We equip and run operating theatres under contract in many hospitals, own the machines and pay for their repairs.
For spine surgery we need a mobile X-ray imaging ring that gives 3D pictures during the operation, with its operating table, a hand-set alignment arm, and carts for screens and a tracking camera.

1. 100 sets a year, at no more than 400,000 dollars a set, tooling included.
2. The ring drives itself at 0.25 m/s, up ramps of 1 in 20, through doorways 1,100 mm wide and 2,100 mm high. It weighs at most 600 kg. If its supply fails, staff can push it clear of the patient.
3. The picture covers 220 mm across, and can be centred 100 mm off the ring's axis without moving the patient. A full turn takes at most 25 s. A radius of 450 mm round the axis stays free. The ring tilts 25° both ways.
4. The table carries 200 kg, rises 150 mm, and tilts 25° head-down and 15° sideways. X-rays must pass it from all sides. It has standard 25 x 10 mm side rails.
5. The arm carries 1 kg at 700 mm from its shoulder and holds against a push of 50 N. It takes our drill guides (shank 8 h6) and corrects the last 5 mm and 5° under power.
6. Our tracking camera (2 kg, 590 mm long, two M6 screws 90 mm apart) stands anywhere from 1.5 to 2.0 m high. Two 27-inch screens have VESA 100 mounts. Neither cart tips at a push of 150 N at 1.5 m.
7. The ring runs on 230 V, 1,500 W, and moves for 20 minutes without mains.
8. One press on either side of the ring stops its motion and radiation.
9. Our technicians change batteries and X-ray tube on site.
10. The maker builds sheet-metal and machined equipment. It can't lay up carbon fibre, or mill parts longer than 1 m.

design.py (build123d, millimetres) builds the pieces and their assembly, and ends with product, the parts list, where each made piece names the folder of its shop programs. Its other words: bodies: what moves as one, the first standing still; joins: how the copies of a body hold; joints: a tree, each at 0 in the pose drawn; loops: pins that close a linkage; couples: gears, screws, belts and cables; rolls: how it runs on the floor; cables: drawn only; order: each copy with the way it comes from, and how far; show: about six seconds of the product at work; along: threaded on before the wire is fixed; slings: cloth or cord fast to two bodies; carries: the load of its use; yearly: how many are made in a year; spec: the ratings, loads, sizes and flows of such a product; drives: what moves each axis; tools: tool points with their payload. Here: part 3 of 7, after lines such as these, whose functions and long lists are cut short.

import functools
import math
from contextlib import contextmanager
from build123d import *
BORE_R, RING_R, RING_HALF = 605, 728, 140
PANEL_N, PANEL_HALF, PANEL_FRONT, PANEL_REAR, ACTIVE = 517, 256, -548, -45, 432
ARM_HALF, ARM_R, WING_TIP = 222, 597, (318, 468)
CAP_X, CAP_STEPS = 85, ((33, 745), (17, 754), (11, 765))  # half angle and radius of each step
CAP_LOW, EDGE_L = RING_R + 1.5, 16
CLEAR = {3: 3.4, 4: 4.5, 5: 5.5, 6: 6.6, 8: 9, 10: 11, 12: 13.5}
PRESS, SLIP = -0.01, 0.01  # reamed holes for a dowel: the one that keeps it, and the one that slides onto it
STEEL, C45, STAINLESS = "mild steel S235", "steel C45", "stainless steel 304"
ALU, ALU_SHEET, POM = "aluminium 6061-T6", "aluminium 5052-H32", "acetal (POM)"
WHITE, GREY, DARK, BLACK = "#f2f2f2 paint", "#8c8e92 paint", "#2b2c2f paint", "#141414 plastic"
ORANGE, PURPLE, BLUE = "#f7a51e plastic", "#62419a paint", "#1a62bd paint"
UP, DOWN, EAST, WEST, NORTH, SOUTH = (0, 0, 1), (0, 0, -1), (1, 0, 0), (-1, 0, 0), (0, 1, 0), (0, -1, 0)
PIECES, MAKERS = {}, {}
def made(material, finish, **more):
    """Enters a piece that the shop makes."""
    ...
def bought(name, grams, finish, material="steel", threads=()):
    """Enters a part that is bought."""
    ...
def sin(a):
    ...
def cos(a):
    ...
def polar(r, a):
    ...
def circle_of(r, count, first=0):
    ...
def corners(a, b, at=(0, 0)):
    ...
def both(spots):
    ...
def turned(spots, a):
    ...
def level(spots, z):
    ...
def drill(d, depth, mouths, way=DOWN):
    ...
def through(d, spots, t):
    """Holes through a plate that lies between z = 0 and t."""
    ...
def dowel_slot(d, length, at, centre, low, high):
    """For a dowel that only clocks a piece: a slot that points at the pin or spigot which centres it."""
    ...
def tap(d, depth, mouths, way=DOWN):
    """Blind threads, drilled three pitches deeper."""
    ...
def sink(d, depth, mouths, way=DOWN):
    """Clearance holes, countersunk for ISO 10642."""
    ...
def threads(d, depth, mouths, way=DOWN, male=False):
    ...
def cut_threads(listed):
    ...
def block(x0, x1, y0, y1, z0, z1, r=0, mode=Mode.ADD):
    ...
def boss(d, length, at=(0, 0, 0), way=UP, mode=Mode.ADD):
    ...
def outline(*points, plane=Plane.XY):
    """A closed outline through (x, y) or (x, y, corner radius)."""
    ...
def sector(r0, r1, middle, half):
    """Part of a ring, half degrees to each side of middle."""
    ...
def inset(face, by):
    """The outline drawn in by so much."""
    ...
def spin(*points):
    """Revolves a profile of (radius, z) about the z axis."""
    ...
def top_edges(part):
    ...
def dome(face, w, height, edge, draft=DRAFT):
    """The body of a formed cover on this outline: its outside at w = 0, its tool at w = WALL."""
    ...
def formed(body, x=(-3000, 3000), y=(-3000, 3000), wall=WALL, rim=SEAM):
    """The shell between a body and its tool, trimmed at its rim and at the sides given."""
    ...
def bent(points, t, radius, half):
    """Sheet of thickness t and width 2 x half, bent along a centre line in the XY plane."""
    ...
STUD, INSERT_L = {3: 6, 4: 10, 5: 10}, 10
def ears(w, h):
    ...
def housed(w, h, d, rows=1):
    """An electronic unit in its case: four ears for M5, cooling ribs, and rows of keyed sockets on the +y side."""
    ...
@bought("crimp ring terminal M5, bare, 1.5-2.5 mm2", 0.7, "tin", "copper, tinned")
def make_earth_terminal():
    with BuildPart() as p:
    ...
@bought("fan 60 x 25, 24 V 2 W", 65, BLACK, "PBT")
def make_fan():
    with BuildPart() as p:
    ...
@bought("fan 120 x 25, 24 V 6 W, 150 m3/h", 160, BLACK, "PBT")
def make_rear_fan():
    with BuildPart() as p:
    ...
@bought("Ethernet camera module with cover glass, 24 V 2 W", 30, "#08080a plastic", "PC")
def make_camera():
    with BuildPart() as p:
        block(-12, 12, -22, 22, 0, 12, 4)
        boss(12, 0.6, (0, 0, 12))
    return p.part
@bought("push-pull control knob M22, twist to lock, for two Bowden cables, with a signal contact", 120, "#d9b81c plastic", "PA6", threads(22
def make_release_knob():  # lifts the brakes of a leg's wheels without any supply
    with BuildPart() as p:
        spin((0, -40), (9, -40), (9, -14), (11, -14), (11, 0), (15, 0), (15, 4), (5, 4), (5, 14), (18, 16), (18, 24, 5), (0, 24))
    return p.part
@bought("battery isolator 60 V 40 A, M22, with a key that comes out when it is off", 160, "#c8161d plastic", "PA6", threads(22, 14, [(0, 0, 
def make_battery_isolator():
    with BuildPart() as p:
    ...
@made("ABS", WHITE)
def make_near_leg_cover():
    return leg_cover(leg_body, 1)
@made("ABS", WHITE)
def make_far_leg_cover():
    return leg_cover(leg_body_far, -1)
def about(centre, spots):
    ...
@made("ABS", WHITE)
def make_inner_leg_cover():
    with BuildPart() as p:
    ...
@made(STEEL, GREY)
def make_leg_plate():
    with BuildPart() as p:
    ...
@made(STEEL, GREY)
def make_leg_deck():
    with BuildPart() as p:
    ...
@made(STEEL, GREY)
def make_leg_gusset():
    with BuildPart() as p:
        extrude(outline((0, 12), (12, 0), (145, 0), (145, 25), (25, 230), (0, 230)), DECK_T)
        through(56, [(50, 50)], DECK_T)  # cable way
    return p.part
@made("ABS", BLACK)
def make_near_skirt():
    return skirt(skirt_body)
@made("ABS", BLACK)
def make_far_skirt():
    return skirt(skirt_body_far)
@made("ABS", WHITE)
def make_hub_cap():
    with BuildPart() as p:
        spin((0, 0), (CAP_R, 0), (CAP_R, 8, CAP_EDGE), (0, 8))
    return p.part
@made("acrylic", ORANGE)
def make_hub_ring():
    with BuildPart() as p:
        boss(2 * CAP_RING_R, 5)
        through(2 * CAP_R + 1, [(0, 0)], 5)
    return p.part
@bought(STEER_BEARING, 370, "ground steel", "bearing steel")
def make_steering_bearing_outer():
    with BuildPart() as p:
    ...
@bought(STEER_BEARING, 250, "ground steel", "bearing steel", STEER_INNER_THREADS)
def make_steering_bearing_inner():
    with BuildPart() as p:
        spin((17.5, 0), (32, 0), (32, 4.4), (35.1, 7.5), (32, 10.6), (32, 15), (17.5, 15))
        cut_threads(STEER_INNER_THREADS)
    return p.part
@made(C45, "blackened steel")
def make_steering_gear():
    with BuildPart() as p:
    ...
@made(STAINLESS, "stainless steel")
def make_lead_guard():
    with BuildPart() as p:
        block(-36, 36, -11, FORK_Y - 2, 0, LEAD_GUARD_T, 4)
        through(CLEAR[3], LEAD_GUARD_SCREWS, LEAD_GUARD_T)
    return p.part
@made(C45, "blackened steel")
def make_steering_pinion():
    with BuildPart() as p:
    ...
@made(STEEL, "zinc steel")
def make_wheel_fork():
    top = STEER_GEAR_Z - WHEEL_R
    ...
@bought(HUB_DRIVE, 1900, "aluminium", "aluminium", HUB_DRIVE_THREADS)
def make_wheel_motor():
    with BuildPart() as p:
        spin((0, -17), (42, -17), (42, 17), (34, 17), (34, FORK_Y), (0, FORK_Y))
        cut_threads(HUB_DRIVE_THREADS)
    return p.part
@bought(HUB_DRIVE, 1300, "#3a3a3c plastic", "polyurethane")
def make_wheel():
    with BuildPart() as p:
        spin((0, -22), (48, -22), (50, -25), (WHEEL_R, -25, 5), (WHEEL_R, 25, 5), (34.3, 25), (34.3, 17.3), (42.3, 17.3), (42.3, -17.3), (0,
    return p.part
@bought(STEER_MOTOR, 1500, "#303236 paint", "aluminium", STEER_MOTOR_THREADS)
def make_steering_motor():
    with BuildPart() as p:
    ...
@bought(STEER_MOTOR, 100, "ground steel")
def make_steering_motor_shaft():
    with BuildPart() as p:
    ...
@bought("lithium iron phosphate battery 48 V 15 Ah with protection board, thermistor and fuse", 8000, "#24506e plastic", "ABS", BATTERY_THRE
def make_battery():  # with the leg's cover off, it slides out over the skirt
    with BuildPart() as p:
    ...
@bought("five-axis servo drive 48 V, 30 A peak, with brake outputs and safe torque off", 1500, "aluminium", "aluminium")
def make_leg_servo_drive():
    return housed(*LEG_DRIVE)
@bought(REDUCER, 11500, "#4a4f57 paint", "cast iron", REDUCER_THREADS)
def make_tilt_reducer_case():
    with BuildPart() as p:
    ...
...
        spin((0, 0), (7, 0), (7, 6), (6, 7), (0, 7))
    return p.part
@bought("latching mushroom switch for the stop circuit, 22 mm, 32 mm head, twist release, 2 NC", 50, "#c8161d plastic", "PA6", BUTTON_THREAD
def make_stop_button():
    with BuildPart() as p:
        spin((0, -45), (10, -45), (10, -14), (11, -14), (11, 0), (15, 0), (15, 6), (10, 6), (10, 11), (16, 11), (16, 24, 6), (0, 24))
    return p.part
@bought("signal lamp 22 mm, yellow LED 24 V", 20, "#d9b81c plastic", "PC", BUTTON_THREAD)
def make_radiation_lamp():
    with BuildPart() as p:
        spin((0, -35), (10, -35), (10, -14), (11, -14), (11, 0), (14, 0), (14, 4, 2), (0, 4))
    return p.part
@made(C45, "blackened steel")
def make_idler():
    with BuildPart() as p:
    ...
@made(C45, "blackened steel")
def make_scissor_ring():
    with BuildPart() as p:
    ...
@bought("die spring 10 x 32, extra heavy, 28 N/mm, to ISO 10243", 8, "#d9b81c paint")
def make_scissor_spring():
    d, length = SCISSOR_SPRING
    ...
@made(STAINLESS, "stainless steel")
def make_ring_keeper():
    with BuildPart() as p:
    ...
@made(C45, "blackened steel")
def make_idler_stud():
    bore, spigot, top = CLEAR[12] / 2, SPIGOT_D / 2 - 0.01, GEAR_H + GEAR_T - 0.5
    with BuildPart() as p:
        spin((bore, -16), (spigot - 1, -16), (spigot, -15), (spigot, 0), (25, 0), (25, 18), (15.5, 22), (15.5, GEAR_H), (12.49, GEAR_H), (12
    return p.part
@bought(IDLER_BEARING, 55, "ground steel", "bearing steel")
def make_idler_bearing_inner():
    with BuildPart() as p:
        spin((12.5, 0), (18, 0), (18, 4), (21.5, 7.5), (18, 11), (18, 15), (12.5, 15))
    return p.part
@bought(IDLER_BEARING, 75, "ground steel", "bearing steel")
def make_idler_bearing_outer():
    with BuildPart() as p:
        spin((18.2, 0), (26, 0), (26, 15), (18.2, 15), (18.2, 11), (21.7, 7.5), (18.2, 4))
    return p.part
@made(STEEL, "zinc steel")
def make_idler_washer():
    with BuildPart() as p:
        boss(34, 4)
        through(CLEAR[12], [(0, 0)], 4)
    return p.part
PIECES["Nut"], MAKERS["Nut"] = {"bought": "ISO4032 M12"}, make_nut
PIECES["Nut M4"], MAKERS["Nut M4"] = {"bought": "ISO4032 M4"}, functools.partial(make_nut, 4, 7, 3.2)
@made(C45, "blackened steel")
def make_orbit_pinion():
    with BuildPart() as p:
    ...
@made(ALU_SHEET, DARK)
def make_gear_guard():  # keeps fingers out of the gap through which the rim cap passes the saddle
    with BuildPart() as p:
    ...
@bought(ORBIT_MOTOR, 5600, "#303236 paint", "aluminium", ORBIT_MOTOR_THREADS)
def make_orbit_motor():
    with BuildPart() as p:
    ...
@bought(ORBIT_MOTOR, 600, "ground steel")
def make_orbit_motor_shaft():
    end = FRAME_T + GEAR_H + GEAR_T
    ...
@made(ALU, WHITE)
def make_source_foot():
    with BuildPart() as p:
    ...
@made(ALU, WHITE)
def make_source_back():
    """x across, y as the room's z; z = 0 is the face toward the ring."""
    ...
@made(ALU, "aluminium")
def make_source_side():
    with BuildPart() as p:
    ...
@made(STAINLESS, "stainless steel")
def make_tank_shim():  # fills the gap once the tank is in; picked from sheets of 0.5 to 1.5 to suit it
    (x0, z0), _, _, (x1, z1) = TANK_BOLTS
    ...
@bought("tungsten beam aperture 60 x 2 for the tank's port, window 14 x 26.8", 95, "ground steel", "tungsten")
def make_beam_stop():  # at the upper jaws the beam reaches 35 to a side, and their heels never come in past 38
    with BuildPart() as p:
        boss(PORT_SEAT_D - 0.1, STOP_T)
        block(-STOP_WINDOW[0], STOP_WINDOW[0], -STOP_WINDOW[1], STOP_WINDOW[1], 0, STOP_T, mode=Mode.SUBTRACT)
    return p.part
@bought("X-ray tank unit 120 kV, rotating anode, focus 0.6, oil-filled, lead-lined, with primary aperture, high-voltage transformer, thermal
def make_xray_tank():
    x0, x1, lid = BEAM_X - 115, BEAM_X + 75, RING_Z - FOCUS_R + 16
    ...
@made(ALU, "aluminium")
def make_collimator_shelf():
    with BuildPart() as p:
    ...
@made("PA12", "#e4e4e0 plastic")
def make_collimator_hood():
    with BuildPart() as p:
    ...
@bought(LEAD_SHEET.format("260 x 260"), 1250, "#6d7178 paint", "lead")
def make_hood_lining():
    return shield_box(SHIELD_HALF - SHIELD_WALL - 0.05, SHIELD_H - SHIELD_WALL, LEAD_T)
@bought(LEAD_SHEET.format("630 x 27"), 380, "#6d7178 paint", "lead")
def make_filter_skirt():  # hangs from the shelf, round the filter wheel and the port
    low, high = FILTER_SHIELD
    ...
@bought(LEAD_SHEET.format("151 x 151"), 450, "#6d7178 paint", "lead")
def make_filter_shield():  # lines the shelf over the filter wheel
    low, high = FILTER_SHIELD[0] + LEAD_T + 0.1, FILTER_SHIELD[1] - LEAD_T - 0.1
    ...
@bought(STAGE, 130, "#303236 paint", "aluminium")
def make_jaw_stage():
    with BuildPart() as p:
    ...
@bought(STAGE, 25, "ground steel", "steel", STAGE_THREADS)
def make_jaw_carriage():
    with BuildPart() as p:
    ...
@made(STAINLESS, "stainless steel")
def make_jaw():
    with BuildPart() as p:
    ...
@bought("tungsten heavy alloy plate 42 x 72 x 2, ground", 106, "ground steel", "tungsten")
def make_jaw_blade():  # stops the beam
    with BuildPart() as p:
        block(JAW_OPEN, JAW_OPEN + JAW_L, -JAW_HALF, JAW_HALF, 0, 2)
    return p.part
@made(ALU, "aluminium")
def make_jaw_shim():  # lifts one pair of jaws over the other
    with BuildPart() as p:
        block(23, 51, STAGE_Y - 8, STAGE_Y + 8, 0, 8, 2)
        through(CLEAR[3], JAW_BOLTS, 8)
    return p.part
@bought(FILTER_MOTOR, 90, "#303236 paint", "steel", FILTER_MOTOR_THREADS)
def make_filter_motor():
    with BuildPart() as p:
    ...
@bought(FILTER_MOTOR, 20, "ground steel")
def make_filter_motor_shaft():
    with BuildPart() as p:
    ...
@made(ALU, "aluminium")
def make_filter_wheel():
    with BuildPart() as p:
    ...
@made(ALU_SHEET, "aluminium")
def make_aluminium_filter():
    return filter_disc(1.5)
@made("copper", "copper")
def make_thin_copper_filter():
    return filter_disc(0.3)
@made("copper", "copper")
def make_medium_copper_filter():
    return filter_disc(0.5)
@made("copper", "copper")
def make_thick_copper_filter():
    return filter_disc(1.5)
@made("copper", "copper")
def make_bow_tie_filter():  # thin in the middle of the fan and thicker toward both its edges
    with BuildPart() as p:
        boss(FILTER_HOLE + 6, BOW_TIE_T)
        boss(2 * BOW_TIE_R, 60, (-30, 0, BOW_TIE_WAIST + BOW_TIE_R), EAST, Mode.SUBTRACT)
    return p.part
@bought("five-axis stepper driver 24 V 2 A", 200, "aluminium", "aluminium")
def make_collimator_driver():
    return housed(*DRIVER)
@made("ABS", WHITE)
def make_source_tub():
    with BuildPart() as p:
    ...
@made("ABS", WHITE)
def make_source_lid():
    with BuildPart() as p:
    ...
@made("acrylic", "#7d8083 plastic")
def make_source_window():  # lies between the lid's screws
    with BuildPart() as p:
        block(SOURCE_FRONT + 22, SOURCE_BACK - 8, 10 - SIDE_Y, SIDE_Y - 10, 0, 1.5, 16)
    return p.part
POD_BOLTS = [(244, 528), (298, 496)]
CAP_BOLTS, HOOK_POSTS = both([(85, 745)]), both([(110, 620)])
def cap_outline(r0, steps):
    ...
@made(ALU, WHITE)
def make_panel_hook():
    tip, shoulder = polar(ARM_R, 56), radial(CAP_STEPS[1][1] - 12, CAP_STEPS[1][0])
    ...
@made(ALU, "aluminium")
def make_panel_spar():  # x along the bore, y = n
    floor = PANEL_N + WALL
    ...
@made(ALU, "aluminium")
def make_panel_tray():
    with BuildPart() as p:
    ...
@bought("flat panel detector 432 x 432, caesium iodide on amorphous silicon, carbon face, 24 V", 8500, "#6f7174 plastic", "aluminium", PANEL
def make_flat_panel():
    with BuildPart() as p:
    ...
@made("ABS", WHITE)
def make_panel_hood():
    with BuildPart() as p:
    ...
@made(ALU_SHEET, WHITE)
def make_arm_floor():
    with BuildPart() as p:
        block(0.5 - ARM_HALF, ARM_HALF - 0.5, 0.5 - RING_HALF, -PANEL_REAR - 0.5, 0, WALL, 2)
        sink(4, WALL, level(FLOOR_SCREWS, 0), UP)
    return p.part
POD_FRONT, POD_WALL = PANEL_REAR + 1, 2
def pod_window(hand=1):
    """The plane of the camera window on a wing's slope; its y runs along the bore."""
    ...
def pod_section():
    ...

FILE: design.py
@made("PA12", WHITE)
def make_far_camera_pod():
    with BuildPart() as p:
        extrude(pod_section().moved(Pos(0, 0, POD_FRONT)), RING_HALF - POD_FRONT, dir=UP)
        extrude(inset(pod_section(), POD_WALL).moved(Pos(0, 0, POD_FRONT + POD_WALL)), RING_HALF - POD_FRONT - POD_WALL - 20, dir=UP, mode=Mode.SUBTRACT)
        with BuildSketch(pod_window()):
            RectangleRounded(70, 84, 4)
        extrude(amount=-POD_WALL - 1, mode=Mode.SUBTRACT)
        drill(14, 6, [(ARM_HALF - 1, 536, 50)], EAST)  # cable way
        drill(4, POD_WALL, [(PANEL_STRIP[0], PANEL_N - 1.5, POD_FRONT)], UP)  # the guard's lead
        drill(5 + 1, INSERT_L + 2, level(POD_BOLTS, RING_HALF))
    return p.part


@made("PA12", WHITE)
def make_near_camera_pod():
    with BuildPart() as p:
        add(mirror(make_far_camera_pod(), Plane.YZ, mode=Mode.PRIVATE))
    return p.part


@bought("Ethernet camera and line laser module with cover glass, 24 V 3 W", 70, "#08080a plastic", "PC")
def make_wing_camera():
    with BuildPart() as p:
        block(-39, 39, -47, 47, 0, 1.2, 5)
        block(-22, 22, -30, 30, -14, 0, 3)
    return p.part


def hook_cover_body(w):
    with BuildSketch(mode=Mode.PRIVATE) as s:
        with Locations((0, 522)):
            Rectangle(410, 300, align=(Align.CENTER, Align.MIN))
        Circle(738, mode=Mode.INTERSECT)
        fillet(s.vertices(), 20)
    return dome(s.sketch.face(), w, 33, 10, 4)


@made("ABS", WHITE)
def make_hook_cover():
    with BuildPart() as p:
        formed(hook_cover_body)
        through(CLEAR[5], HOOK_POSTS, 40)
    return p.part


@made("ABS", WHITE)
def make_rim_cap():
    with BuildPart() as p:
        with BuildSketch() as s:
            add(cap_outline(CAP_LOW, CAP_STEPS))
            steps = [(radial(r, hand * a), size) for hand in (-1, 1) for (_, low), (a, high) in zip(CAP_STEPS, CAP_STEPS[1:]) for r, size in ((low, 6.5), (high, 2))]
            for corner, size in steps + [(radial(r, hand * CAP_STEPS[0][0]), 1) for hand in (-1, 1) for r in (CAP_LOW, CAP_STEPS[0][1])]:
                fillet(s.vertices().sort_by_distance(corner)[0], size)
        extrude(amount=RING_HALF - CAP_X)
        tap(5, 12, level(CAP_BOLTS, RING_HALF - CAP_X))
    return p.part


@bought("pressure-sensitive safety edge 15 x 16, 55 long, two channels, self-adhesive", 12, "#e6e6e6 plastic", "rubber EPDM")
def make_contact_edge():  # leads the rim cap into the saddle, and stops the orbit on a touch
    with BuildPart() as p:
        extrude(outline((-7.5, 0), (7.5, 0), (7.5, EDGE_L, 7), (-7.5, EDGE_L, 7), plane=Plane.YZ), (RING_HALF - CAP_X) / 2, both=True)
    return p.part


GUARD_STRIP = "capacitive proximity strip 28 x {}, range 100, two safety outputs, 24 V, self-adhesive"
PANEL_STRIP, SOURCE_STRIP = (234, -295, 470), (125, -350, 260)  # across, along the bore, length


def guard_strip(length):
    with BuildPart() as p:
        block(-14, 14, -length / 2, length / 2, 0, 1, 2)
    return p.part


@bought(GUARD_STRIP.format(PANEL_STRIP[2]), 20, "#6f7174 plastic", "PET")
def make_panel_guard():  # beside the active area
    return guard_strip(PANEL_STRIP[2])


@bought(GUARD_STRIP.format(SOURCE_STRIP[2]), 12, "#6f7174 plastic", "PET")
def make_source_guard():  # senses through the lid
    return guard_strip(SOURCE_STRIP[2])


# ---------------------------------------------------------------- operating table
TABLE_X, FLOOR_PLATE, FLOOR_T = -1175, (-1635, -770, 255), 10
FLOOR_ANCHORS = corners(390, 215, (sum(FLOOR_PLATE[:2]) / 2 - TABLE_X, 0))  # for countersunk anchors M10, which are packed with the table
LOWER_SLEEVE, UPPER_SLEEVE, SLEEVE_T = (127, 150, FLOOR_T, 400), (143, 168, 215, 444), 1.5  # half length, half width, from, to
TOP_SLEEVE = (UPPER_SLEEVE[0] + SLEEVE_T, UPPER_SLEEVE[1] + SLEEVE_T, 335, UPPER_SLEEVE[3])
COLLAR_T, COLUMN_TOP, TABLE_LIFT = 12, 650, 170
TABLE_PIVOT_Z, TABLE_PITCH, TABLE_ROLL = 555, 30, 20  # head-down and side tilt
BEAM, RAIL_OUT, RAIL_Z, UPPER_RAIL_Z, RAIL_TOP = 40, 248, 700, 760, 810
RAIL_X, UPPER_RAIL_X, BEAM_ENDS = (-2075, -45), (-1965, -50), (-1975, -1070)
RAIL_BOLTS_X = (-1930, -1520, -1120, -1350)
CLAMP_L, CLAMP_T, BOARD_T = 70, 20, 12
LEG_CLAMPS_X, HIP_CLAMPS_X, CHEST_X, HEAD_X = (-1895, -1630, -1420), (-1100, -915), -640, -235
LEG_BOARD_X, HIP_SLOPE = -1628, 35
SIDE_RAIL_Z, SIDE_RAILS_X, SIDE_RAIL_L, RAIL_GAP = 730, (-1760, -1225), 240, 14
RAIL_PAD_T, RAIL_SEAT_L = 4, 230
COLUMN_FOOT_BOLTS, COLLAR_BOLTS, COLUMN_TOP_BOLTS = corners(105, 125), corners(72, 88), corners(40, 50)
SLEEVE_SCREWS_X, SLEEVE_R, KEYPAD_AT, TABLE_INLET_Z = (-80, 80), 6, (-110, 155), 72
SEAM_SCREW_Y, SEAM_SCREWS_Z, CLINCH_D = 60, {"Lower": (70, 340), "Upper": (275,), "Top": (385,)}, 5.4
GUIDE_HALF, GUIDE_WALL, GUIDE_TOP = (65, 75), 10, 400  # the lift's outer tube
PITCH_LEVER, ROLL_LEVER, JACK_L, JACK_D, JACK_TRAVEL = 100, 115, 430, 46, 55
JACK_WAYS, JACK_WAY_R = [(-128, -60, -42, 42), (-42, 42, 76, 142)], 8
TABLE_SUPPLY, TABLE_BATTERY, TABLE_UNITS_Z, TABLE_EARTH_AT = (110, 220, 54), (90, 240, 66), 255, (95, -100)
HAND_SOCKET_AT = (-60, 95)
BAR_R, RAIL_R, BEAM_WALL = 6, 3, 3


@made(STAINLESS, "stainless steel")
def make_floor_plate():
    with BuildPart() as p:
        block(FLOOR_PLATE[0] - TABLE_X, FLOOR_PLATE[1] - TABLE_X, -FLOOR_PLATE[2], FLOOR_PLATE[2], 0, FLOOR_T, 30)
        sink(10, FLOOR_T, level(COLUMN_FOOT_BOLTS, 0), UP)
        sink(10, FLOOR_T, level(FLOOR_ANCHORS, FLOOR_T))
    return p.part


LIFT = "lifting column: linear actuator with 24 V motor, 4000 N, brake, encoder, limit switches and a controller for three axes with a wired stop input that cuts their supply"
COLLAR_Z = UPPER_SLEEVE[3] - COLLAR_T
LIFT_FOOT_THREADS = threads(10, 20, level(COLUMN_FOOT_BOLTS, FLOOR_T), UP) + [
    t for s in (-1, 1) for t in threads(4, 10, [(x, s * (LOWER_SLEEVE[1] - SLEEVE_T), FLOOR_T + 12) for x in SLEEVE_SCREWS_X], (0, -s, 0))] + [
    *threads(5, 9, [(GUIDE_HALF[0], y, TABLE_UNITS_Z + z) for y, z in ears(*TABLE_SUPPLY[:2])], WEST),
    *threads(5, 9, [(x, -GUIDE_HALF[1], TABLE_UNITS_Z + z) for x, z in ears(*TABLE_BATTERY[:2])], NORTH),
    *threads(5, 12, [(*TABLE_EARTH_AT, FLOOR_T + 24)])]
LIFT_TOP_THREADS = threads(10, 20, level(COLLAR_BOLTS, COLLAR_Z))


@bought(LIFT, 38000, "aluminium", "steel", LIFT_FOOT_THREADS)
def make_lift_column():
    a, b = LOWER_SLEEVE[0] - SLEEVE_T - 1, LOWER_SLEEVE[1] - SLEEVE_T
    with BuildPart() as p:
        block(-a, a, -b, b, FLOOR_T, FLOOR_T + 24, 12)
        a, b = GUIDE_HALF
        block(-a, a, -b, b, FLOOR_T + 24, GUIDE_TOP, 6)
        a, b = a - GUIDE_WALL + 0.2, b - GUIDE_WALL + 0.2
        block(-a, a, -b, b, 40, GUIDE_TOP, 4, Mode.SUBTRACT)
        cut_threads(LIFT_FOOT_THREADS)
    return p.part


@bought(LIFT, 19000, "aluminium", "steel", LIFT_TOP_THREADS)
def make_lift_ram():
    with BuildPart() as p:
        a, b = (half - GUIDE_WALL for half in GUIDE_HALF)
        block(-a, a, -b, b, 40.2, COLLAR_Z, 4)
        block(-85, 85, -100, 100, GUIDE_TOP + 5, COLLAR_Z, 8)
        for way in JACK_WAYS:
            block(*way, GUIDE_TOP, COLLAR_Z, JACK_WAY_R, Mode.SUBTRACT)
        cut_threads(LIFT_TOP_THREADS)
    return p.part


# 12 kN give 1040 N m on the pitch lever at 30 degrees, and 1300 N m on the roll lever at 20
TILT_HEAD = "cardan tilting head for a table column with two linear actuators: ball screw 25 x 5, 12 kN, 24 kN peak, 24 V 150 W gear motor, spring brake, encoder and limit switches"
TILT_HEAD_THREADS = threads(10, 18, level(COLUMN_TOP_BOLTS, COLUMN_TOP - TABLE_PIVOT_Z))
TILT_FOOT = UPPER_SLEEVE[3] - TABLE_PIVOT_Z


def trunnion_cheeks(root, plane):
    """Two cheeks from the height root to the pivot, with its bearings."""
    for start in (-60, 42):
        side = plane.offset(start)
        extrude(side * outline((-32, root), (32, root), (32, 0), (-32, 0)), 18, dir=plane.z_dir)
        boss(64, 18, side.origin, plane.z_dir)
        drill(40.1, 18, [side.origin], plane.z_dir)


def ball_pin(at, way, start, end):
    """A pin with the ball of a jack's eye."""
    boss(20, end - start, Vector(at) + Vector(way) * start, way)
    add(Solid.make_sphere(16, Plane(at, z_dir=way)))


def jack_eye(neck):
    boss(44, 14, (0, -7, 0), NORTH)
    block(-10, 10, -7, 7, min(neck, 0), max(neck, 0))
    add(Solid.make_sphere(16.05, Plane.XZ), mode=Mode.SUBTRACT)


JACK_FEET = [Pos(-PITCH_LEVER, 0, -JACK_L), Pos(0, ROLL_LEVER, -JACK_L) * Rot(0, 0, -90)]


@bought(TILT_HEAD, 9500, "#4a4f57 paint", "cast iron")
def make_tilt_head_base():  # its hangers carry the jacks' feet beside the column
    top = TILT_FOOT + COLLAR_T
    with BuildPart() as p:
        block(-85, 85, -100, 100, TILT_FOOT, top, 8)
        block(-PITCH_LEVER - 22, 0, -38, 38, TILT_FOOT, top)
        block(-38, 38, 0, ROLL_LEVER + 22, TILT_FOOT, top)
        trunnion_cheeks(TILT_FOOT, Plane.XZ)
        for foot in map(Plane, JACK_FEET):
            add(foot * Solid.make_box(80, 52, COLLAR_T, Plane((-40, -26, JACK_L + TILT_FOOT))), mode=Mode.SUBTRACT)
            for s in (-1, 1):
                add(foot * Solid.make_box(44, 12, JACK_L + top, Plane((-22, 32 * s - 6, 0))))
                boss(44, 12, foot.origin + foot.y_dir * 26 * s, foot.y_dir * s)
                boss(30, 14, foot.origin + foot.y_dir * 12 * s, foot.y_dir * s)
            ball_pin(foot.origin, foot.y_dir, -26, 26)
        drill(CLEAR[10], COLLAR_T, level(COLLAR_BOLTS, TILT_FOOT), UP)
        drill(30, COLLAR_T, [(0, 0, TILT_FOOT)], UP)
    return p.part


@bought(TILT_HEAD, 5000, "ground steel")
def make_tilt_head_cross():
    with BuildPart() as p:
        block(-40, 40, -40, 40, -34, 34, 10)
        for way in (EAST, NORTH):
            boss(40, 122, Vector(way) * -61, way)
            boss(56, 83.6, Vector(way) * -41.8, way)
        block(-72, -61, -24, 24, -20, 20)  # the pitch lever
        for s in (-1, 1):
            block(-PITCH_LEVER, -61, 18 * s - 6, 18 * s + 6, -20, 20)
            boss(40, 12, (-PITCH_LEVER, 12 * s, 0), (0, s, 0))
        ball_pin((-PITCH_LEVER, 0, 0), NORTH, -12, 12)
    return p.part


@bought(TILT_HEAD, 5000, "#4a4f57 paint", "cast iron", TILT_HEAD_THREADS)
def make_tilt_head_fork():
    top = COLUMN_TOP - TABLE_PIVOT_Z
    with BuildPart() as p:
        block(-80, 80, -60, 60, top - 18, top)
        trunnion_cheeks(top, Plane.YZ)
        extrude(outline((60, top), (60, 66), (70, 56), (70, -18), (90, -18), (90, top), plane=Plane.YZ), 28, both=True)  # the roll lever
        ball_pin((0, ROLL_LEVER, 0), NORTH, 90 - ROLL_LEVER, 0)
        cut_threads(TILT_HEAD_THREADS)
    return p.part


@bought(TILT_HEAD, 2400, "#303236 paint", "aluminium")
def make_tilt_jack():  # brake, motor, gear and screw lie in line
    with BuildPart() as p:
        jack_eye(30)
        boss(JACK_D, JACK_L - 110, (0, 0, 28))
        drill(20.1, 170, [(0, 0, JACK_L - 82)])
    return p.part


@bought(TILT_HEAD, 600, "chrome")
def make_tilt_jack_rod():
    with BuildPart() as p:
        jack_eye(-26)
        boss(20, 170, (0, 0, -24), DOWN)
    return p.part


@bought("medical power supply and battery charger 230 V to 24 V 500 W, with mains filter and a fuse for each output", 1400, "zinc steel")
def make_table_supply():
    return housed(*TABLE_SUPPLY)


@bought("lithium iron phosphate battery 24 V 7.5 Ah, 30 A, with protection board, thermistor and fuse", 2000, "#24506e plastic", "ABS")
def make_table_battery():  # works the table for 25 minutes without mains
    return housed(*TABLE_BATTERY)


@bought("corded hand control with hold-to-run keys, a latching stop button and a clip for the rail 25 x 10", 300, "#3a3b3e plastic", "ABS")
def make_hand_control():
    with BuildPart() as p:
        extrude(outline((-9, 8.5), (-4.96, 8.5), (-4.96, 12.5), (5, 12.5), (5, -105, 4), (30, -105, 8), (30, 17, 8), (-9, 17, 3), plane=Plane.YZ), 34, both=True)
        boss(26, 12, (0, 30, -6), NORTH)
        with Locations(Plane.XZ.offset(-30)), Locations((0, -62)), GridLocations(20, 18, 3, 4):
            Box(14, 12, 2)
    return p.part


def sleeve_line(size):
    a, b = size[0] - SLEEVE_T / 2, size[1] - SLEEVE_T / 2
    return [(-a, 0.5), (-a, b), (a, b), (a, 0.5)]


def sleeve_half(size, screw_z, seam_rows, seam_d=CLINCH_D, radius=SLEEVE_R):
    with BuildPart() as p:
        bent(sleeve_line(size), SLEEVE_T, radius, (size[3] - size[2]) / 2)
        drill(seam_d, 2 * size[0] + 2, [(-size[0] - 1, SEAM_SCREW_Y, z - (size[2] + size[3]) / 2) for z in seam_rows], EAST)
        drill(CLEAR[4], 4, [(x, size[1] + 1, screw_z - (size[2] + size[3]) / 2) for x in SLEEVE_SCREWS_X], SOUTH)
    return p.part


@made(STAINLESS, "stainless steel")
def make_lower_sleeve():
    return sleeve_half(LOWER_SLEEVE, FLOOR_T + 12, SEAM_SCREWS_Z["Lower"])


@made(STAINLESS, "stainless steel")
def make_inlet_sleeve():  # the lower sleeve's far half, with the mains inlet and the keypad's lead
    with BuildPart() as p:
        add(make_lower_sleeve())
        for d, z in ((12.5, KEYPAD_AT[1]), (22.5, TABLE_INLET_Z)):
            drill(d, 4, [(-LOWER_SLEEVE[0] - 1, -KEYPAD_AT[0], z - sum(LOWER_SLEEVE[2:]) / 2)], EAST)
    return p.part


@made(STAINLESS, "stainless steel")
def make_top_sleeve():  # lies on the upper sleeve, under the same screws
    return sleeve_half(TOP_SLEEVE, COLLAR_Z + COLLAR_T / 2, SEAM_SCREWS_Z["Top"], CLEAR[4], SLEEVE_R + SLEEVE_T)


@made(STAINLESS, "stainless steel")
def make_upper_sleeve():
    return sleeve_half(UPPER_SLEEVE, COLLAR_Z + COLLAR_T / 2, SEAM_SCREWS_Z["Upper"] + SEAM_SCREWS_Z["Top"])


@bought("self-clinching nut M4 for stainless sheet of 1.5", 0.7, "stainless steel", "stainless steel", threads(4, 3.6, [(0, 0, -1.4)], UP))
def make_clinch_nut():  # pressed into a sleeve from inside
    with BuildPart() as p:
        boss(7.9, 2.2)
        boss(CLINCH_D, 1.4, way=DOWN)
        drill(4, 3.6, [(0, 0, 2.2)])
    return p.part


def seam_screws(name):
    return both([(SEAM_SCREW_Y, z) for z in SEAM_SCREWS_Z[name]])


def seam_strip(size, name):
    with BuildPart() as p:
        block(-78, 78, size[2] + 1, size[3] - 1, 0, 2, 2)
        through(CLEAR[4], seam_screws(name), 2)
    return p.part


@made("ABS", "#3a3b3e plastic")
def make_lower_seam_strip():
    return seam_strip(LOWER_SLEEVE, "Lower")


@made("ABS", "#3a3b3e plastic")
def make_upper_seam_strip():
    return seam_strip((*UPPER_SLEEVE[:3], TOP_SLEEVE[2]), "Upper")


@made("ABS", "#3a3b3e plastic")
def make_top_seam_strip():
    return seam_strip(TOP_SLEEVE, "Top")


@bought("back-up keypad with on/off key, hold-to-run keys and a latching stop key, surface mounted", 300, BLACK, "ABS")
def make_table_keypad():
    with BuildPart() as p:
        block(-28, 28, -50, 50, 0, 10, 5)
        block(-18, 18, -38, 20, 6, 10, 3, Mode.SUBTRACT)
    return p.part


@made(ALU, DARK)
def make_column_collar():
    a, b = UPPER_SLEEVE[0] - SLEEVE_T - 1, UPPER_SLEEVE[1] - SLEEVE_T
    with BuildPart() as p:
        block(-a, a, -b, b, 0, COLLAR_T, 10)
        for way in JACK_WAYS:
            block(*way, 0, COLLAR_T, JACK_WAY_R, Mode.SUBTRACT)
        through(30, [(0, 0)], COLLAR_T)
        through(CLEAR[10], COLLAR_BOLTS, COLLAR_T)
        for s in (-1, 1):
            tap(4, 10, [(x, s * b, COLLAR_T / 2) for x in SLEEVE_SCREWS_X], (0, -s, 0))
    return p.part


@bought("rectangular bellows 300 x 350, five folds, rubber", 1800, "#1b1b1c plastic", "rubber")
def make_bellows():
    folds = [(150, 176), (148, 174), (145, 171), (138, 164), (126, 152)]
    pitch = (COLUMN_TOP - UPPER_SLEEVE[3]) / len(folds)
    rows = [(a - inward, b - inward, pitch * (k + f)) for k, (a, b) in enumerate(folds) for inward, f in ((12, 0), (0, 0.2), (0, 0.75))] + [(108, 134, 5 * pitch)]
    with BuildPart() as p:
        for w, mode in ((0, Mode.ADD), (4, Mode.SUBTRACT)):
            loft([outline(*[(x, y, 18 - w) for x, y in ((w - a, w - b), (a - w, w - b), (a - w, b - w), (w - a, b - w))]).moved(Pos(0, 0, z)) for a, b, z in rows], ruled=True, mode=mode)
    return p.part


@made(STAINLESS, "stainless steel")
def make_table_head():
    with BuildPart() as p:
        block(-120, 120, -RAIL_OUT, RAIL_OUT, 0, FLOOR_T, 3)
        through(CLEAR[10], COLUMN_TOP_BOLTS, FLOOR_T)
        through(10, [HAND_SOCKET_AT], FLOOR_T)
        through(22, [(RAIL_BOLTS_X[2] - TABLE_X, s * (RAIL_OUT - BEAM / 2)) for s in (-1, 1)], FLOOR_T)
    return p.part


def head_outline():
    return outline((-100, -65, 22), (100, -65, 22), (100, 65, 12), (-100, 65, 12))


@made(STAINLESS, DARK)
def make_head_cheek():
    with BuildPart() as p:
        extrude(head_outline(), 4)
    return p.part


def head_cover_body(w):
    return dome(head_outline(), w, 30, 8, 5)


@made("ABS", "#38393c paint")
def make_head_cover():
    with BuildPart() as p:
        formed(head_cover_body)
    return p.part


def bar(w, h, x0, x1, r=0, wall=0):
    """A length of stock along x, w wide and h high about its centre line."""
    with BuildSketch(Plane.YZ.offset(x0), mode=Mode.PRIVATE) as s:
        RectangleRounded(w, h, r) if r else Rectangle(w, h)
        if wall:
            RectangleRounded(w - 2 * wall, h - 2 * wall, r - wall, mode=Mode.SUBTRACT)
    extrude(s.sketch, x1 - x0, dir=EAST)


@made(STAINLESS, "stainless steel")
def make_side_beam():
    with BuildPart() as p:
        bar(BEAM, BEAM, *BEAM_ENDS, BAR_R, BEAM_WALL)
        drill(CLEAR[8], BEAM_WALL, [(x, 0, BEAM / 2) for x in RAIL_BOLTS_X])
        drill(15, BEAM_WALL, [(x, 0, -BEAM / 2) for x in RAIL_BOLTS_X], UP)  # the screws' heads pass, and bear on the upper wall
    return p.part


def tube_plug(size, r, wall):
    half = size / 2 - wall
    with BuildPart() as p:
        block(-size / 2, size / 2, -size / 2, size / 2, 0, 4, r)
        fillet(top_edges(p), 2)
        block(-half, half, -half, half, -12, 0, r - wall)
        block(2 - half, half - 2, 2 - half, half - 2, -12, 0, r - wall - 2, Mode.SUBTRACT)
    return p.part


@bought("tube plug 40 x 40 x 3", 8, "#d6d7da plastic", "LDPE")
def make_beam_plug():
    return tube_plug(BEAM, BAR_R, BEAM_WALL)


SIDE_RAIL_SCREWS = (-96, -32, 32, 96)


@made("phenolic laminate", "#232325 plastic")
def make_frame_rail():
    h = UPPER_RAIL_Z - RAIL_Z
    with BuildPart() as p:
        bar(BEAM, h, *RAIL_X, RAIL_R)
        tap(8, 20, [(x, 0, -h / 2) for x in RAIL_BOLTS_X], UP)
        drill(CLEAR[8], BEAM, [(x + k, BEAM / 2, 0) for x in SIDE_RAILS_X for k in SIDE_RAIL_SCREWS], SOUTH)
        tap(8, 24, [(RAIL_X[0], 0, 0)], EAST)
        tap(8, 24, [(RAIL_X[1], 0, 0)], WEST)
    return p.part


CLAMPS_X, UPPER_RAIL_W = (*LEG_CLAMPS_X, *HIP_CLAMPS_X, CHEST_X, HEAD_X), 30


@made("phenolic laminate", "#3c3d40 plastic")
def make_upper_rail():
    with BuildPart() as p:
        bar(UPPER_RAIL_W, RAIL_TOP - UPPER_RAIL_Z, *UPPER_RAIL_X, RAIL_R)
    return p.part


@made(ALU, DARK)
def make_foot_bridge():
    with BuildPart() as p:
        bar(40, 70, -RAIL_OUT - 5, RAIL_OUT + 5, BAR_R)
        drill(CLEAR[8], 40, [(s * (RAIL_OUT - BEAM / 2), 20, 0) for s in (-1, 1)], SOUTH)
    return p.part


@made(ALU, DARK)
def make_rail_coupling():
    with BuildPart() as p:
        bar(45, 55, 0, 45, BAR_R)
        drill(CLEAR[8], 45, [(0, 0, 0)], EAST)
    return p.part


@made(STAINLESS, "stainless steel")
def make_side_rail():  # the standard table rail, 25 x 10
    with BuildPart() as p:
        bar(10, 25, -SIDE_RAIL_L / 2, SIDE_RAIL_L / 2)
        sink(8, 10, [(x, 5, 0) for x in SIDE_RAIL_SCREWS], SOUTH)
    return p.part


def rail_strip(height, t, hole):
    with BuildPart() as p:
        block(-RAIL_SEAT_L / 2, RAIL_SEAT_L / 2, -height / 2, height / 2, 0, t, 3)
        through(hole, [(x, 0) for x in SIDE_RAIL_SCREWS], t)
    return p.part


@made(STAINLESS, "stainless steel")
def make_rail_spacer():  # backs the rail along its length, and leaves room for the hooks of standard clamps
    return rail_strip(16, RAIL_GAP - RAIL_PAD_T, CLEAR[8])


@made(STAINLESS, "stainless steel")
def make_rail_pad():  # spreads the arm's moment over the laminate
    return rail_strip(34, RAIL_PAD_T, CLEAR[8])


@made(STAINLESS, "stainless steel")
def make_rail_nut_bar():  # takes the rail's screws behind the laminate
    return rail_strip(30, 10, 8)


# clamps: y outward from the rail's outer face, z up from its top; the thumb screw draws the inner jaw against the rail
CLAMP_JAWS = [(-42, 10), (-42, -40), (-UPPER_RAIL_W, -40), (-UPPER_RAIL_W, 0), (0.5, 0), (0.5, -62), (CLAMP_T, -62)]
CLAMP_SECTION, CLAMP_SCREW_Z = [*CLAMP_JAWS, (CLAMP_T, 10)], (UPPER_RAIL_Z - RAIL_TOP) / 2
HIP_TOP = (CLAMP_T, 74)
HIP_SECTION = [*CLAMP_JAWS, HIP_TOP, (CLAMP_T - 70 * cos(HIP_SLOPE), 74 - 70 * sin(HIP_SLOPE)), (-36, 22), (-10, 22), (-10, 10)]
BOARD_SCREWS_X, BOARD_SCREW_Y = (-20, 20), -12
HIP_SEAT = Plane((0, *HIP_TOP), x_dir=EAST, z_dir=(0, -sin(HIP_SLOPE), cos(HIP_SLOPE)))
HIP_SCREWS = both([(20, -25)])


def clamp(section):
    extrude(outline(*section, plane=Plane.YZ), CLAMP_L / 2, both=True)
    drill(8, CLAMP_T, [(0, CLAMP_T, CLAMP_SCREW_Z)], SOUTH)


@made(ALU, "#444548 paint")
def make_board_clamp():
    with BuildPart() as p:
        clamp(CLAMP_SECTION)
        drill(5, 10, [(x, BOARD_SCREW_Y, 10) for x in BOARD_SCREWS_X])
    return p.part


@made(ALU, "#444548 paint")
def make_hip_clamp():
    with BuildPart() as p:
        clamp(HIP_SECTION)
        tap(5, 10, [HIP_SEAT.from_local_coords((x, y, 0)) for x, y in HIP_SCREWS], -HIP_SEAT.z_dir)
    return p.part


def board_screws(clamps_x):
    return [(x + k, s * (RAIL_OUT + BOARD_SCREW_Y)) for x in clamps_x for k in BOARD_SCREWS_X for s in (-1, 1)]


FACE_SLOT = (130, 50, 20)  # length, width, corner; it goes through cushion and board


def face_slot(t):
    length, width, corner = FACE_SLOT
    block(-length / 2, length / 2, -width / 2, width / 2, 0, t, corner, Mode.SUBTRACT)


def board(length, clamps_x):
    with BuildPart() as p:
        block(-length / 2, length / 2, -RAIL_OUT, RAIL_OUT, 0, BOARD_T, 10)
        sink(5, BOARD_T, level(board_screws(clamps_x), BOARD_T))
    return p.part


@made("phenolic laminate", BLACK)
def make_leg_board():
    return board(612, [x - LEG_BOARD_X for x in LEG_CLAMPS_X])


@made("phenolic laminate", BLACK)
def make_pad_board():
    with BuildPart() as p:
        add(board(240, [0]))
        face_slot(BOARD_T)
    return p.part


@made("phenolic laminate", BLACK)
def make_hip_board():
    with BuildPart() as p:
        block(-62, 62, -170, 0, 0, BOARD_T, 10)
        sink(5, BOARD_T, level(HIP_SCREWS, BOARD_T))
    return p.part


CUSHIONS = {"leg": (300, 490, 52, 14), "hip": (132, 180, 120, 14), "head": (280, 260, 132, 14)}  # length, width, height, corner
CUSHION_EDGE, BOLSTER, BOLSTER_SHIFT = 12, (320, 400, 125, 50), 20  # each is sealed with a sprayed polyurethane skin
AIRWAY = (40, 40)  # width and height of the channels under the face rest, to its end and its far side


def cushion(kind):
    length, width, height, corner = CUSHIONS[kind]
    with BuildPart() as p:
        block(-length / 2, length / 2, -width / 2, width / 2, 0, height, corner)
        fillet(top_edges(p), CUSHION_EDGE)
    return p.part


@made("foam", PURPLE)
def make_leg_cushion():
    return cushion("leg")


@made("foam", BLUE)
def make_hip_cushion():
    return cushion("hip")


@made("foam", BLUE)
def make_chest_cushion():
    length, width, height, corner = BOLSTER
    with BuildPart() as p:
        with BuildSketch(Plane.XZ):
            with Locations((0, height / 2)):
                RectangleRounded(length, height, corner)
        extrude(amount=width / 2, both=True)
    return p.part


@made("foam", "#c4c4c8 paint")
def make_head_cushion():
    length, width, top, _ = CUSHIONS["head"]
    half, high = AIRWAY[0] / 2, AIRWAY[1]
    with BuildPart() as p:
        add(cushion("head"))
        face_slot(top)
        block(0, length / 2, -half, half, 0, high, mode=Mode.SUBTRACT)
        block(-half, half, 0, width / 2, 0, high, mode=Mode.SUBTRACT)
    return p.part


# ---------------------------------------------------------------- pivots of the arm and the carts
PIVOT_D, PIVOT_H, PIVOT_GAP, PIVOT_SCREW_H, PIVOT_FIT, PIVOT_BORE = 56, 15, 0.5, 8, 0.02, 16
FIXINGS = {"single": (8, [0]), "pair": (8, [90, 270]), "ring": (5, [0, 120, 240]), "face": (5, [])}  # of each half: thread, and the directions of radial screws
FACE_SCREWS, FACE_DOWEL, DOWEL_D, BRAKE_SLOT = circle_of(21.5, 4, 45), (-21.5, 0), 6, 7
STOP_R, STOP_D = 22, 8
BRAKE = "joint module 56, hollow: stepless spring-applied friction brake 24 V behind a backlash-free gear, 120 N m, with preloaded bearing and encoder"
# what is bought, how it is fixed, and its stops: from the case's first screw to the rotor's
PIVOTS = {"Roll brake": (f"{BRAKE}, radial holes", "ring", None), "Hinge brake": (f"{BRAKE}, hardened case and rotor with holes in their faces", "face", None),
          "Screen swivel": ("hollow torque hinge 56, 10 N m, 300 degrees", "single", (120, 420)),
          "Screen hinge": ("hollow torque hinge 56, 5 N m, 120 degrees", "single", (160, 280)),
          "Boom swivel": ("hollow torque hinge 56, 20 N m, 120 degrees, two opposite radial holes", "pair", (120, 240)),
          "Boom hinge": ("hollow torque hinge 56, 8 N m, holes in its faces", "face", None),
          "Pan hinge": ("hollow torque hinge 56, 1 N m, 100 degrees, holes in its faces", "face", (160, 260))}
CASE, ROTOR = -1, 1


def pivot_threads(kind, half):
    d, angles = FIXINGS[PIVOTS[kind][1]]
    face = PIVOT_GAP * (half == ROTOR)
    radial_threads = [t for a in angles for t in threads(d, 11, [(*polar(PIVOT_D / 2, a), face + half * PIVOT_SCREW_H)], (*polar(-1, a), 0))]
    return radial_threads or threads(d, 11, level(FACE_SCREWS, face + half * PIVOT_H), (0, 0, -half))


def pivot_half(kind, half):
    _, fixing, stops = PIVOTS[kind]
    r, face = (PIVOT_D - PIVOT_FIT) / 2, PIVOT_GAP * (half == ROTOR)
    end, race = face + half * PIVOT_H, 0.2 * (half == CASE)
    with BuildPart() as p:
        spin((7, end), (r - 0.6, end), (r, end - 0.6 * half), (r, face), (12 + race, face), (12 + race, -4), (16 + race, -4), (16 + race, -10), (7, -10))
        cut_threads(pivot_threads(kind, half))
        if fixing == "ring":
            drill(DOWEL_D + SLIP, 11, [(-PIVOT_D / 2, 0, face + half * PIVOT_SCREW_H)], EAST)
        elif "brake" in kind:
            dowel_slot(DOWEL_D + SLIP, BRAKE_SLOT, FACE_DOWEL, (0, 0), *sorted((end, end - half * 11)))
        elif stops and half == ROTOR:
            through(STOP_D, [(-STOP_R, 0)], end)
        elif stops:
            span = (stops[1] - stops[0]) / 2 + math.degrees(math.asin(STOP_D / 2 / STOP_R))
            extrude(sector(STOP_R - STOP_D / 2 - 0.5, STOP_R + STOP_D / 2 + 0.5, sum(stops) / 2 + 180, span), 3.5, dir=DOWN, mode=Mode.SUBTRACT)
    return p.part

for kind, (name, *_) in PIVOTS.items():
    for piece, half in ((kind, CASE), (f"{kind} rotor", ROTOR)):
        PIECES[piece] = {"bought": name, "grams": 250, "finish": "#b9b4ee plastic" if piece.endswith("brake") else "ground steel", "material": "steel", "threads": pivot_threads(kind, half)}
        MAKERS[piece] = functools.partial(pivot_half, kind, half)


def seat_frame(mouth, out, screw):
    """The frame of a pivot's pocket: z out of it, x toward its first screw."""
    return Plane(mouth, x_dir=screw, z_dir=out)


def pivot_seat(seat, kind, wall):
    """A pocket for half a pivot, and the holes that fix it through its wall or floor."""
    fixing, spot = PIVOTS[kind][1], seat.from_local_coords
    d, angles = FIXINGS[fixing]
    drill(PIVOT_D, PIVOT_H, [seat.origin], -seat.z_dir)
    for a in angles:
        mouth = spot((*polar(PIVOT_D / 2 + wall, a), -PIVOT_SCREW_H))
        way = spot((0, 0, -PIVOT_SCREW_H)) - mouth
        sink(d, wall + 2, [mouth], way) if fixing == "ring" else drill(CLEAR[d], wall + 2, [mouth], way)
    if fixing == "ring":
        drill(DOWEL_D + PRESS, wall + 2, [spot((-PIVOT_D / 2 - wall, 0, -PIVOT_SCREW_H))], seat.x_dir)
    if fixing == "face":
        sink(d, wall, [spot(q) for q in level(FACE_SCREWS, -PIVOT_H - wall)], seat.z_dir)
        drill(PIVOT_BORE, wall, [spot((0, 0, -PIVOT_H))], -seat.z_dir)
    if kind == "Hinge brake":
        drill(DOWEL_D + PRESS, wall, [spot((*FACE_DOWEL, -PIVOT_H))], -seat.z_dir)


@made("PA12", WHITE)
def make_pivot_cap():  # closes the recess behind a pivot
    r = PIVOT_D / 2 - 0.2
    with BuildPart() as p:
        spin((0, 3), (31, 3, 2.5), (31, 0), (r, 0), (r, -3.5), (r - 0.5, -4), (r - 2, -4), (r - 2, 1), (0, 1))
    return p.part


# ---------------------------------------------------------------- alignment arm
ARM_Y, ARM_FOOT_Z, SHOULDER_Z, ARM_HEADING = 300, 790, 1131, -23
ARM_SLOPES, ARM_LINKS = (28, -31, 4), (313, 268)
BARREL_D, BARREL_H, BARREL_WEB, NECK_D, NECK_L = 80, 35, 6, 68, 70
NECK_WALL = (NECK_D - PIVOT_D) / 2
NECK_SEAT, BARREL_SEAT = seat_frame((NECK_L, 0, PIVOT_GAP / 2), EAST, NORTH), seat_frame((0, 0, 0), UP, EAST)
LINK_SEAT = seat_frame((0, 0, 0), DOWN, EAST)

# the clamp hooks behind the standard rail, 25 x 10; y outward from the rail's back
ARM_CLAMP_SECTION = [(0, 12.5), (10.4, 12.5), (10.4, -12.7), (0, -12.7), (0, -8.5), (-8, -8.5), (-8, -26), (28, -26), (28, 30), (70, 30), (70, ARM_FOOT_Z - SIDE_RAIL_Z),
                     (12, ARM_FOOT_Z - SIDE_RAIL_Z), (12, 40), (-8, 26), (-8, 8.5), (0, 8.5)]
ARM_CLAMP_SCREWS, POST_Y, POST_DOWEL = (-24, 24), ARM_Y - RAIL_OUT - RAIL_GAP, 18


@made(ALU, "aluminium")
def make_arm_clamp():
    top = ARM_FOOT_Z - SIDE_RAIL_Z
    with BuildPart() as p:
        extrude(outline(*ARM_CLAMP_SECTION, plane=Plane.YZ), 36, both=True)
        drill(10, 18, [(x, 28, 0) for x in ARM_CLAMP_SCREWS], SOUTH)
        drill(CLEAR[10], top - 30, [(0, POST_Y, top)])
        drill(8 + PRESS, top - 30, [(POST_DOWEL, POST_Y, top)])
    return p.part


LINK_BORE, POST_D, POST_BORE_L, POST_THREAD_L, CONTROLLER_L = 40, 74, 130, 24, 60
POST_L = SHOULDER_Z - ARM_FOOT_Z - NECK_L - PIVOT_GAP
POST_SEAT = seat_frame((0, 0, POST_L), UP, WEST)


@made(ALU, WHITE)
def make_arm_post():
    with BuildPart() as p:
        spin((0, 0), (27, 0), (27, 60), (POST_D / 2, POST_L - 40), (POST_D / 2, POST_L), (0, POST_L))
        pivot_seat(POST_SEAT, "Roll brake", (POST_D - PIVOT_D) / 2)
        drill(LINK_BORE, POST_BORE_L, [(0, 0, POST_L)])
        tap(10, POST_THREAD_L, [(0, 0, 0)], UP)
        drill(8 + SLIP, 14, [(POST_DOWEL, 0, 0)], UP)
        drill(10, 22, [(0, POST_D / 2 + 1, POST_L - 30)], SOUTH)
    return p.part


@bought("arm controller 24 V 60 W for seven brakes and four small servo motors, potted", 120, "#24506e plastic", "epoxy")
def make_arm_controller():
    with BuildPart() as p:
        boss(LINK_BORE - 1, CONTROLLER_L)
    return p.part


@bought("circular socket, 8 pins, 48 V 4 A, thread M10", 12, "nickel", "brass", threads(10, 4, [(0, 0, 0)], male=True))
def make_socket():
    with BuildPart() as p:
        spin((0, -10), (4, -10), (4, -4), (5, -4), (5, 0), (7, 0), (7, 8), (5, 8), (5, 2), (0, 2))
    return p.part


def knuckle_casting():
    with BuildPart(mode=Mode.PRIVATE) as p:
        neck = outline((14, 0), (14, 22), (50, NECK_D / 2, 20), (NECK_L, NECK_D / 2), (NECK_L, 0)).moved(Pos(0, 0, PIVOT_GAP / 2))
        revolve(neck, Axis((0, 0, PIVOT_GAP / 2), EAST))
        boss(BARREL_D + 7, 60, mode=Mode.SUBTRACT)  # room for the other half
        spin((0, -BARREL_H), (BARREL_D / 2, -BARREL_H, 9), (BARREL_D / 2, 0), (0, 0))
        drill(PIVOT_D - 4, PIVOT_H - 1, [(0, 0, 0)])
        drill(PIVOT_D, BARREL_H, [(0, 0, -PIVOT_H - BARREL_WEB)])
    return p.part


CABLE_SLOPE = 36


@made("aluminium A356", WHITE)
def make_knuckle():
    with BuildPart() as p:
        add(knuckle_casting())
        pivot_seat(BARREL_SEAT, "Hinge brake", BARREL_WEB)
        pivot_seat(NECK_SEAT, "Roll brake", NECK_WALL)
        drill(10, 52, [(62, 0, -2)], (-cos(CABLE_SLOPE), 0, -sin(CABLE_SLOPE)))  # cable way
    return p.part


LINK_D, GRIP_D, GRIP_AT, GRIP_ANGLES = 72, 56, 53, (-45, 75, 195)


def link_length(k):
    return ARM_LINKS[k] - 2 * NECK_L - PIVOT_GAP


def arm_link(k):
    length, r = link_length(k), (PIVOT_D - PIVOT_FIT) / 2
    waist, top = length - 118, length + PIVOT_H - 0.5
    with BuildPart() as p:
        spin((LINK_BORE / 2, 0), (LINK_D / 2, 0), (LINK_D / 2, max(waist - 8, 20)), (GRIP_D / 2 + 2, max(waist + 8, 32)), (GRIP_D / 2 + 2, length - 12), (NECK_D / 2, length - 4), (NECK_D / 2, length),
             (r, length), (r, top - 0.6), (r - 0.6, top), (LINK_BORE / 2, top))
        pivot_seat(LINK_SEAT, "Roll brake", (LINK_D - PIVOT_D) / 2)
        for d, a in [*((5, 90 + a) for a in FIXINGS["ring"][1]), (DOWEL_D + SLIP, 270)]:
            drill(d, 12, [(*polar(r + 1, a), length + PIVOT_SCREW_H)], (*polar(-1, a), 0))
        for a in GRIP_ANGLES:  # the switches' leads
            drill(7, 13, [(*polar(GRIP_D / 2 + 3, a), length - GRIP_AT)], (*polar(-1, a), 0))
    return p.part


@made(ALU, WHITE)
def make_upper_arm():
    return arm_link(0)


@made(ALU, WHITE)
def make_forearm():
    return arm_link(1)


@bought("release grip switch 24 V, for a 60 tube", 15, BLACK, "TPE")
def make_grip_switch():
    with BuildPart() as p:
        with BuildSketch(Plane.YZ):
            SlotOverall(80, 17, rotation=90)
        extrude(amount=GRIP_D / 2 + 3.5)
        boss(GRIP_D + 4.04, 100, (0, 0, -50), mode=Mode.SUBTRACT)
    return p.part


MODULE_D, MODULE_L, MODULE_BORE, MODULE_FLOOR, BOOT_T, NOSE_L = 86, 88, 74, 22, 2, 10
TRIM_SCREWS, TRIM_PIVOT, TOOL_Z, RAM_D = circle_of(20, 3, 90), 62, 108, 28
TRIM_SIDE, TRIM_REACH, TRIM_ROLL, TRIM_PITCH = 12, 8, 10, 6  # to each side
WAIST_D, ENABLE_Z, ENABLE_H, ENABLE_T = 74, 16, 12, 3
TOOL_SCREW, TOOL_DOWELS = (0, -4), both([(5, 7)])


@made(ALU, WHITE)
def make_module_housing():
    with BuildPart() as p:
        spin((7, 0), (NECK_D / 2, 0), (NECK_D / 2, 15), (WAIST_D / 2, ENABLE_Z), (WAIST_D / 2, ENABLE_Z + ENABLE_H), (MODULE_D / 2, 30), (MODULE_D / 2, MODULE_L), (MODULE_BORE / 2, MODULE_L),
             (MODULE_BORE / 2, 30.5), (PIVOT_D / 2, 29), (PIVOT_D / 2, MODULE_FLOOR), (7, MODULE_FLOOR))
        pivot_seat(seat_frame((0, 0, 0), DOWN, WEST), "Roll brake", NECK_WALL)
        sink(4, MODULE_FLOOR - PIVOT_H, level(TRIM_SCREWS, PIVOT_H), UP)
        drill(3.4, WAIST_D / 2, [(WAIST_D / 2, 0, (PIVOT_H + MODULE_FLOOR) / 2)], WEST)  # the band's lead
    return p.part


@bought("ring grip switch for a 74 tube, hold to run, two channels, 24 V 2 A, four-core lead", 25, BLACK, "TPE")
def make_enabling_band():  # the trim motors have their supply only while it is held
    with BuildPart() as p:
        r = WAIST_D / 2 + 0.02
        spin((r, 0), (r + ENABLE_T, 0, 1.5), (r + ENABLE_T, ENABLE_H, 1.5), (r, ENABLE_H))
    return p.part


@made("rubber EPDM", ORANGE)
def make_module_boot():
    with BuildPart() as p:
        boss(MODULE_D, BOOT_T)
        through(RAM_D, [(0, 0)], BOOT_T)
    return p.part


@made("PA12", WHITE)
def make_module_nose():
    with BuildPart() as p:
        spin((MODULE_BORE / 2, 0), (MODULE_D / 2, 0), (MODULE_D / 2, NOSE_L, 8), (30, NOSE_L), (30, NOSE_L - 2.5), (MODULE_BORE / 2, NOSE_L - 4))
    return p.part


TRIM = "stacked four-axis miniature positioner: two linear and two rotary stages, each with a 24 V servo gear motor, a preloaded self-locking screw or worm and an encoder"
TRIM_BASE_THREADS, TRIM_RAM_THREADS = threads(4, 8, level(TRIM_SCREWS, MODULE_FLOOR), UP), threads(6, 14, [(*TOOL_SCREW, TOOL_Z)])


@bought(TRIM, 90, "#303236 paint", "aluminium", TRIM_BASE_THREADS)
def make_trim_base():
    with BuildPart() as p:
        spin((0, MODULE_FLOOR), (27.4, MODULE_FLOOR), (27.98, MODULE_FLOOR + 0.6), (27.98, 31), (0, 31))
        block(-20, 20, -6, 6, 31, 34.1)  # rail
        block(-20, 20, -10, 10, 34.1, 37)
        cut_threads(TRIM_BASE_THREADS)
    return p.part


@bought(TRIM, 80, "#303236 paint", "aluminium")
def make_trim_slide():
    with BuildPart() as p:
        spin((0, 31.05), (24, 31.05), (24, 44), (8.05, 44), (8.05, 42), (14.05, 42), (14.05, 39), (0, 39))
        block(-24, 24, -6.05, 6.05, 31, 34.1, mode=Mode.SUBTRACT)
        block(-24, 24, -10.05, 10.05, 34.05, 37.05, mode=Mode.SUBTRACT)
    return p.part


@bought(TRIM, 70, "#303236 paint", "aluminium")
def make_trim_turntable():
    with BuildPart() as p:
        spin((0, 39.05), (14, 39.05), (14, 41.95), (8, 41.95), (8, 44.05), (23, 44.05), (23, 50), (0, 50))
        for s in (-1, 1):
            block(s * 18 - 2.95, s * 18 + 2.95, -9, 9, 50, TRIM_PIVOT + 8)
        block(-11, 11, -13, 13, 46, 50, 3, Mode.SUBTRACT)  # room for the ram
        drill(8.05, 42, [(-21, 0, TRIM_PIVOT)], EAST)
    return p.part


@bought(TRIM, 90, "#303236 paint", "aluminium")
def make_trim_cradle():
    with BuildPart() as p:
        block(-15, 15, -17, 17, 54, 79, 4)
        boss(8, 42, (-21, 0, TRIM_PIVOT), EAST)
        block(-10.05, 10.05, -10.05, 10.05, 54, 79, 3, Mode.SUBTRACT)
    return p.part


@bought(TRIM, 110, "stainless steel", "stainless steel", TRIM_RAM_THREADS)
def make_trim_ram():
    with BuildPart() as p:
        block(-10, 10, -10, 10, 56, MODULE_L, 3)
        boss(RAM_D, TOOL_Z - MODULE_L + 0.5, (0, 0, TOOL_Z), DOWN)
        cut_threads(TRIM_RAM_THREADS)
        drill(4 + PRESS, 8, level(TOOL_DOWELS, TOOL_Z))
    return p.part


GUIDE_AT, GUIDE_LEAN, GUIDE_T, GUIDE_FOOT = (62, 58), -28, 20, 13  # the guide's bore: up and ahead of the ram's face


def guide_plane():
    """x along the piece's thickness, z up the guide's bore."""
    return Plane((*GUIDE_AT, 0), x_dir=UP, z_dir=(*polar(1, GUIDE_LEAN), 0))


@made("aluminium 7075-T6", "black anodised aluminium")
def make_tool_guide():
    """x up, y ahead, z across."""
    bore, radii = guide_plane(), (4, 2, 2, 2, 2, 3.5)
    head = about(GUIDE_AT, turned([(4, -10), (18, -10), (18, 10), (-18, 10), (-18, -10), (-9, -10)], GUIDE_LEAN))
    with BuildPart() as p:
        extrude(outline((-14, 0), (14, 0), *[(*q, r) for q, r in zip(head, radii)], (3, GUIDE_FOOT, 3.5), (-14, GUIDE_FOOT, 2)), GUIDE_T / 2, both=True)
        drill(8 + SLIP, 40, [bore.offset(20).origin], -bore.z_dir)
        drill(4, GUIDE_T / 2, [(*GUIDE_AT, GUIDE_T / 2)])
        drill(CLEAR[6], GUIDE_FOOT, [(TOOL_SCREW[1], 0, 0)], NORTH)
        drill(4 + SLIP, 7, [(y, 0, x) for x, y in TOOL_DOWELS], NORTH)
    return p.part


@bought("navigated drill guide 8 h6 x 230 with four marker spheres", 120, "stainless steel", "stainless steel")
def make_drill_guide():
    with BuildPart() as p:
        spin((0, -150), (2, -150), (3.995, -120), (3.995, 18), (7, 18), (7, 30), (3, 30), (3, 50), (0, 50))
        for a in (10, 80, 175, 260):
            way = Vector(cos(a), 0.5 * sin(a), 0.6 * max(sin(a), 0)).normalized()
            boss(5, 44, (0, 0, 44), way)
            with Locations(Vector(0, 0, 44) + way * 46):
                Sphere(6.5)
    return p.part


# ---------------------------------------------------------------- what the carts share
CART_PLATE_T, MAST, MAST_R, MAST_WALL, COVER_PLAY = 12, 90, 12, 4, 1
WELD_PLAY, WELD_CORNER = 1, 6  # holes that pass any tube to EN 10219
CASTORS = {100: 110, 125: 148, 150: 182}  # wheel: height under the plate
STEM_THREAD = threads(12, 12, [(0, 0, 0)], UP, male=True)
HANDLE_HALF, HANDLE_T, HANDLE_BOLTS = 105, 12, [(0, -10), (0, 10)]
HANDLE_TIPS = {"Long": (-165, 55), "Short": (-85, 55)}
NUT_PLATE_T, NUT_PITCH = 10, 50
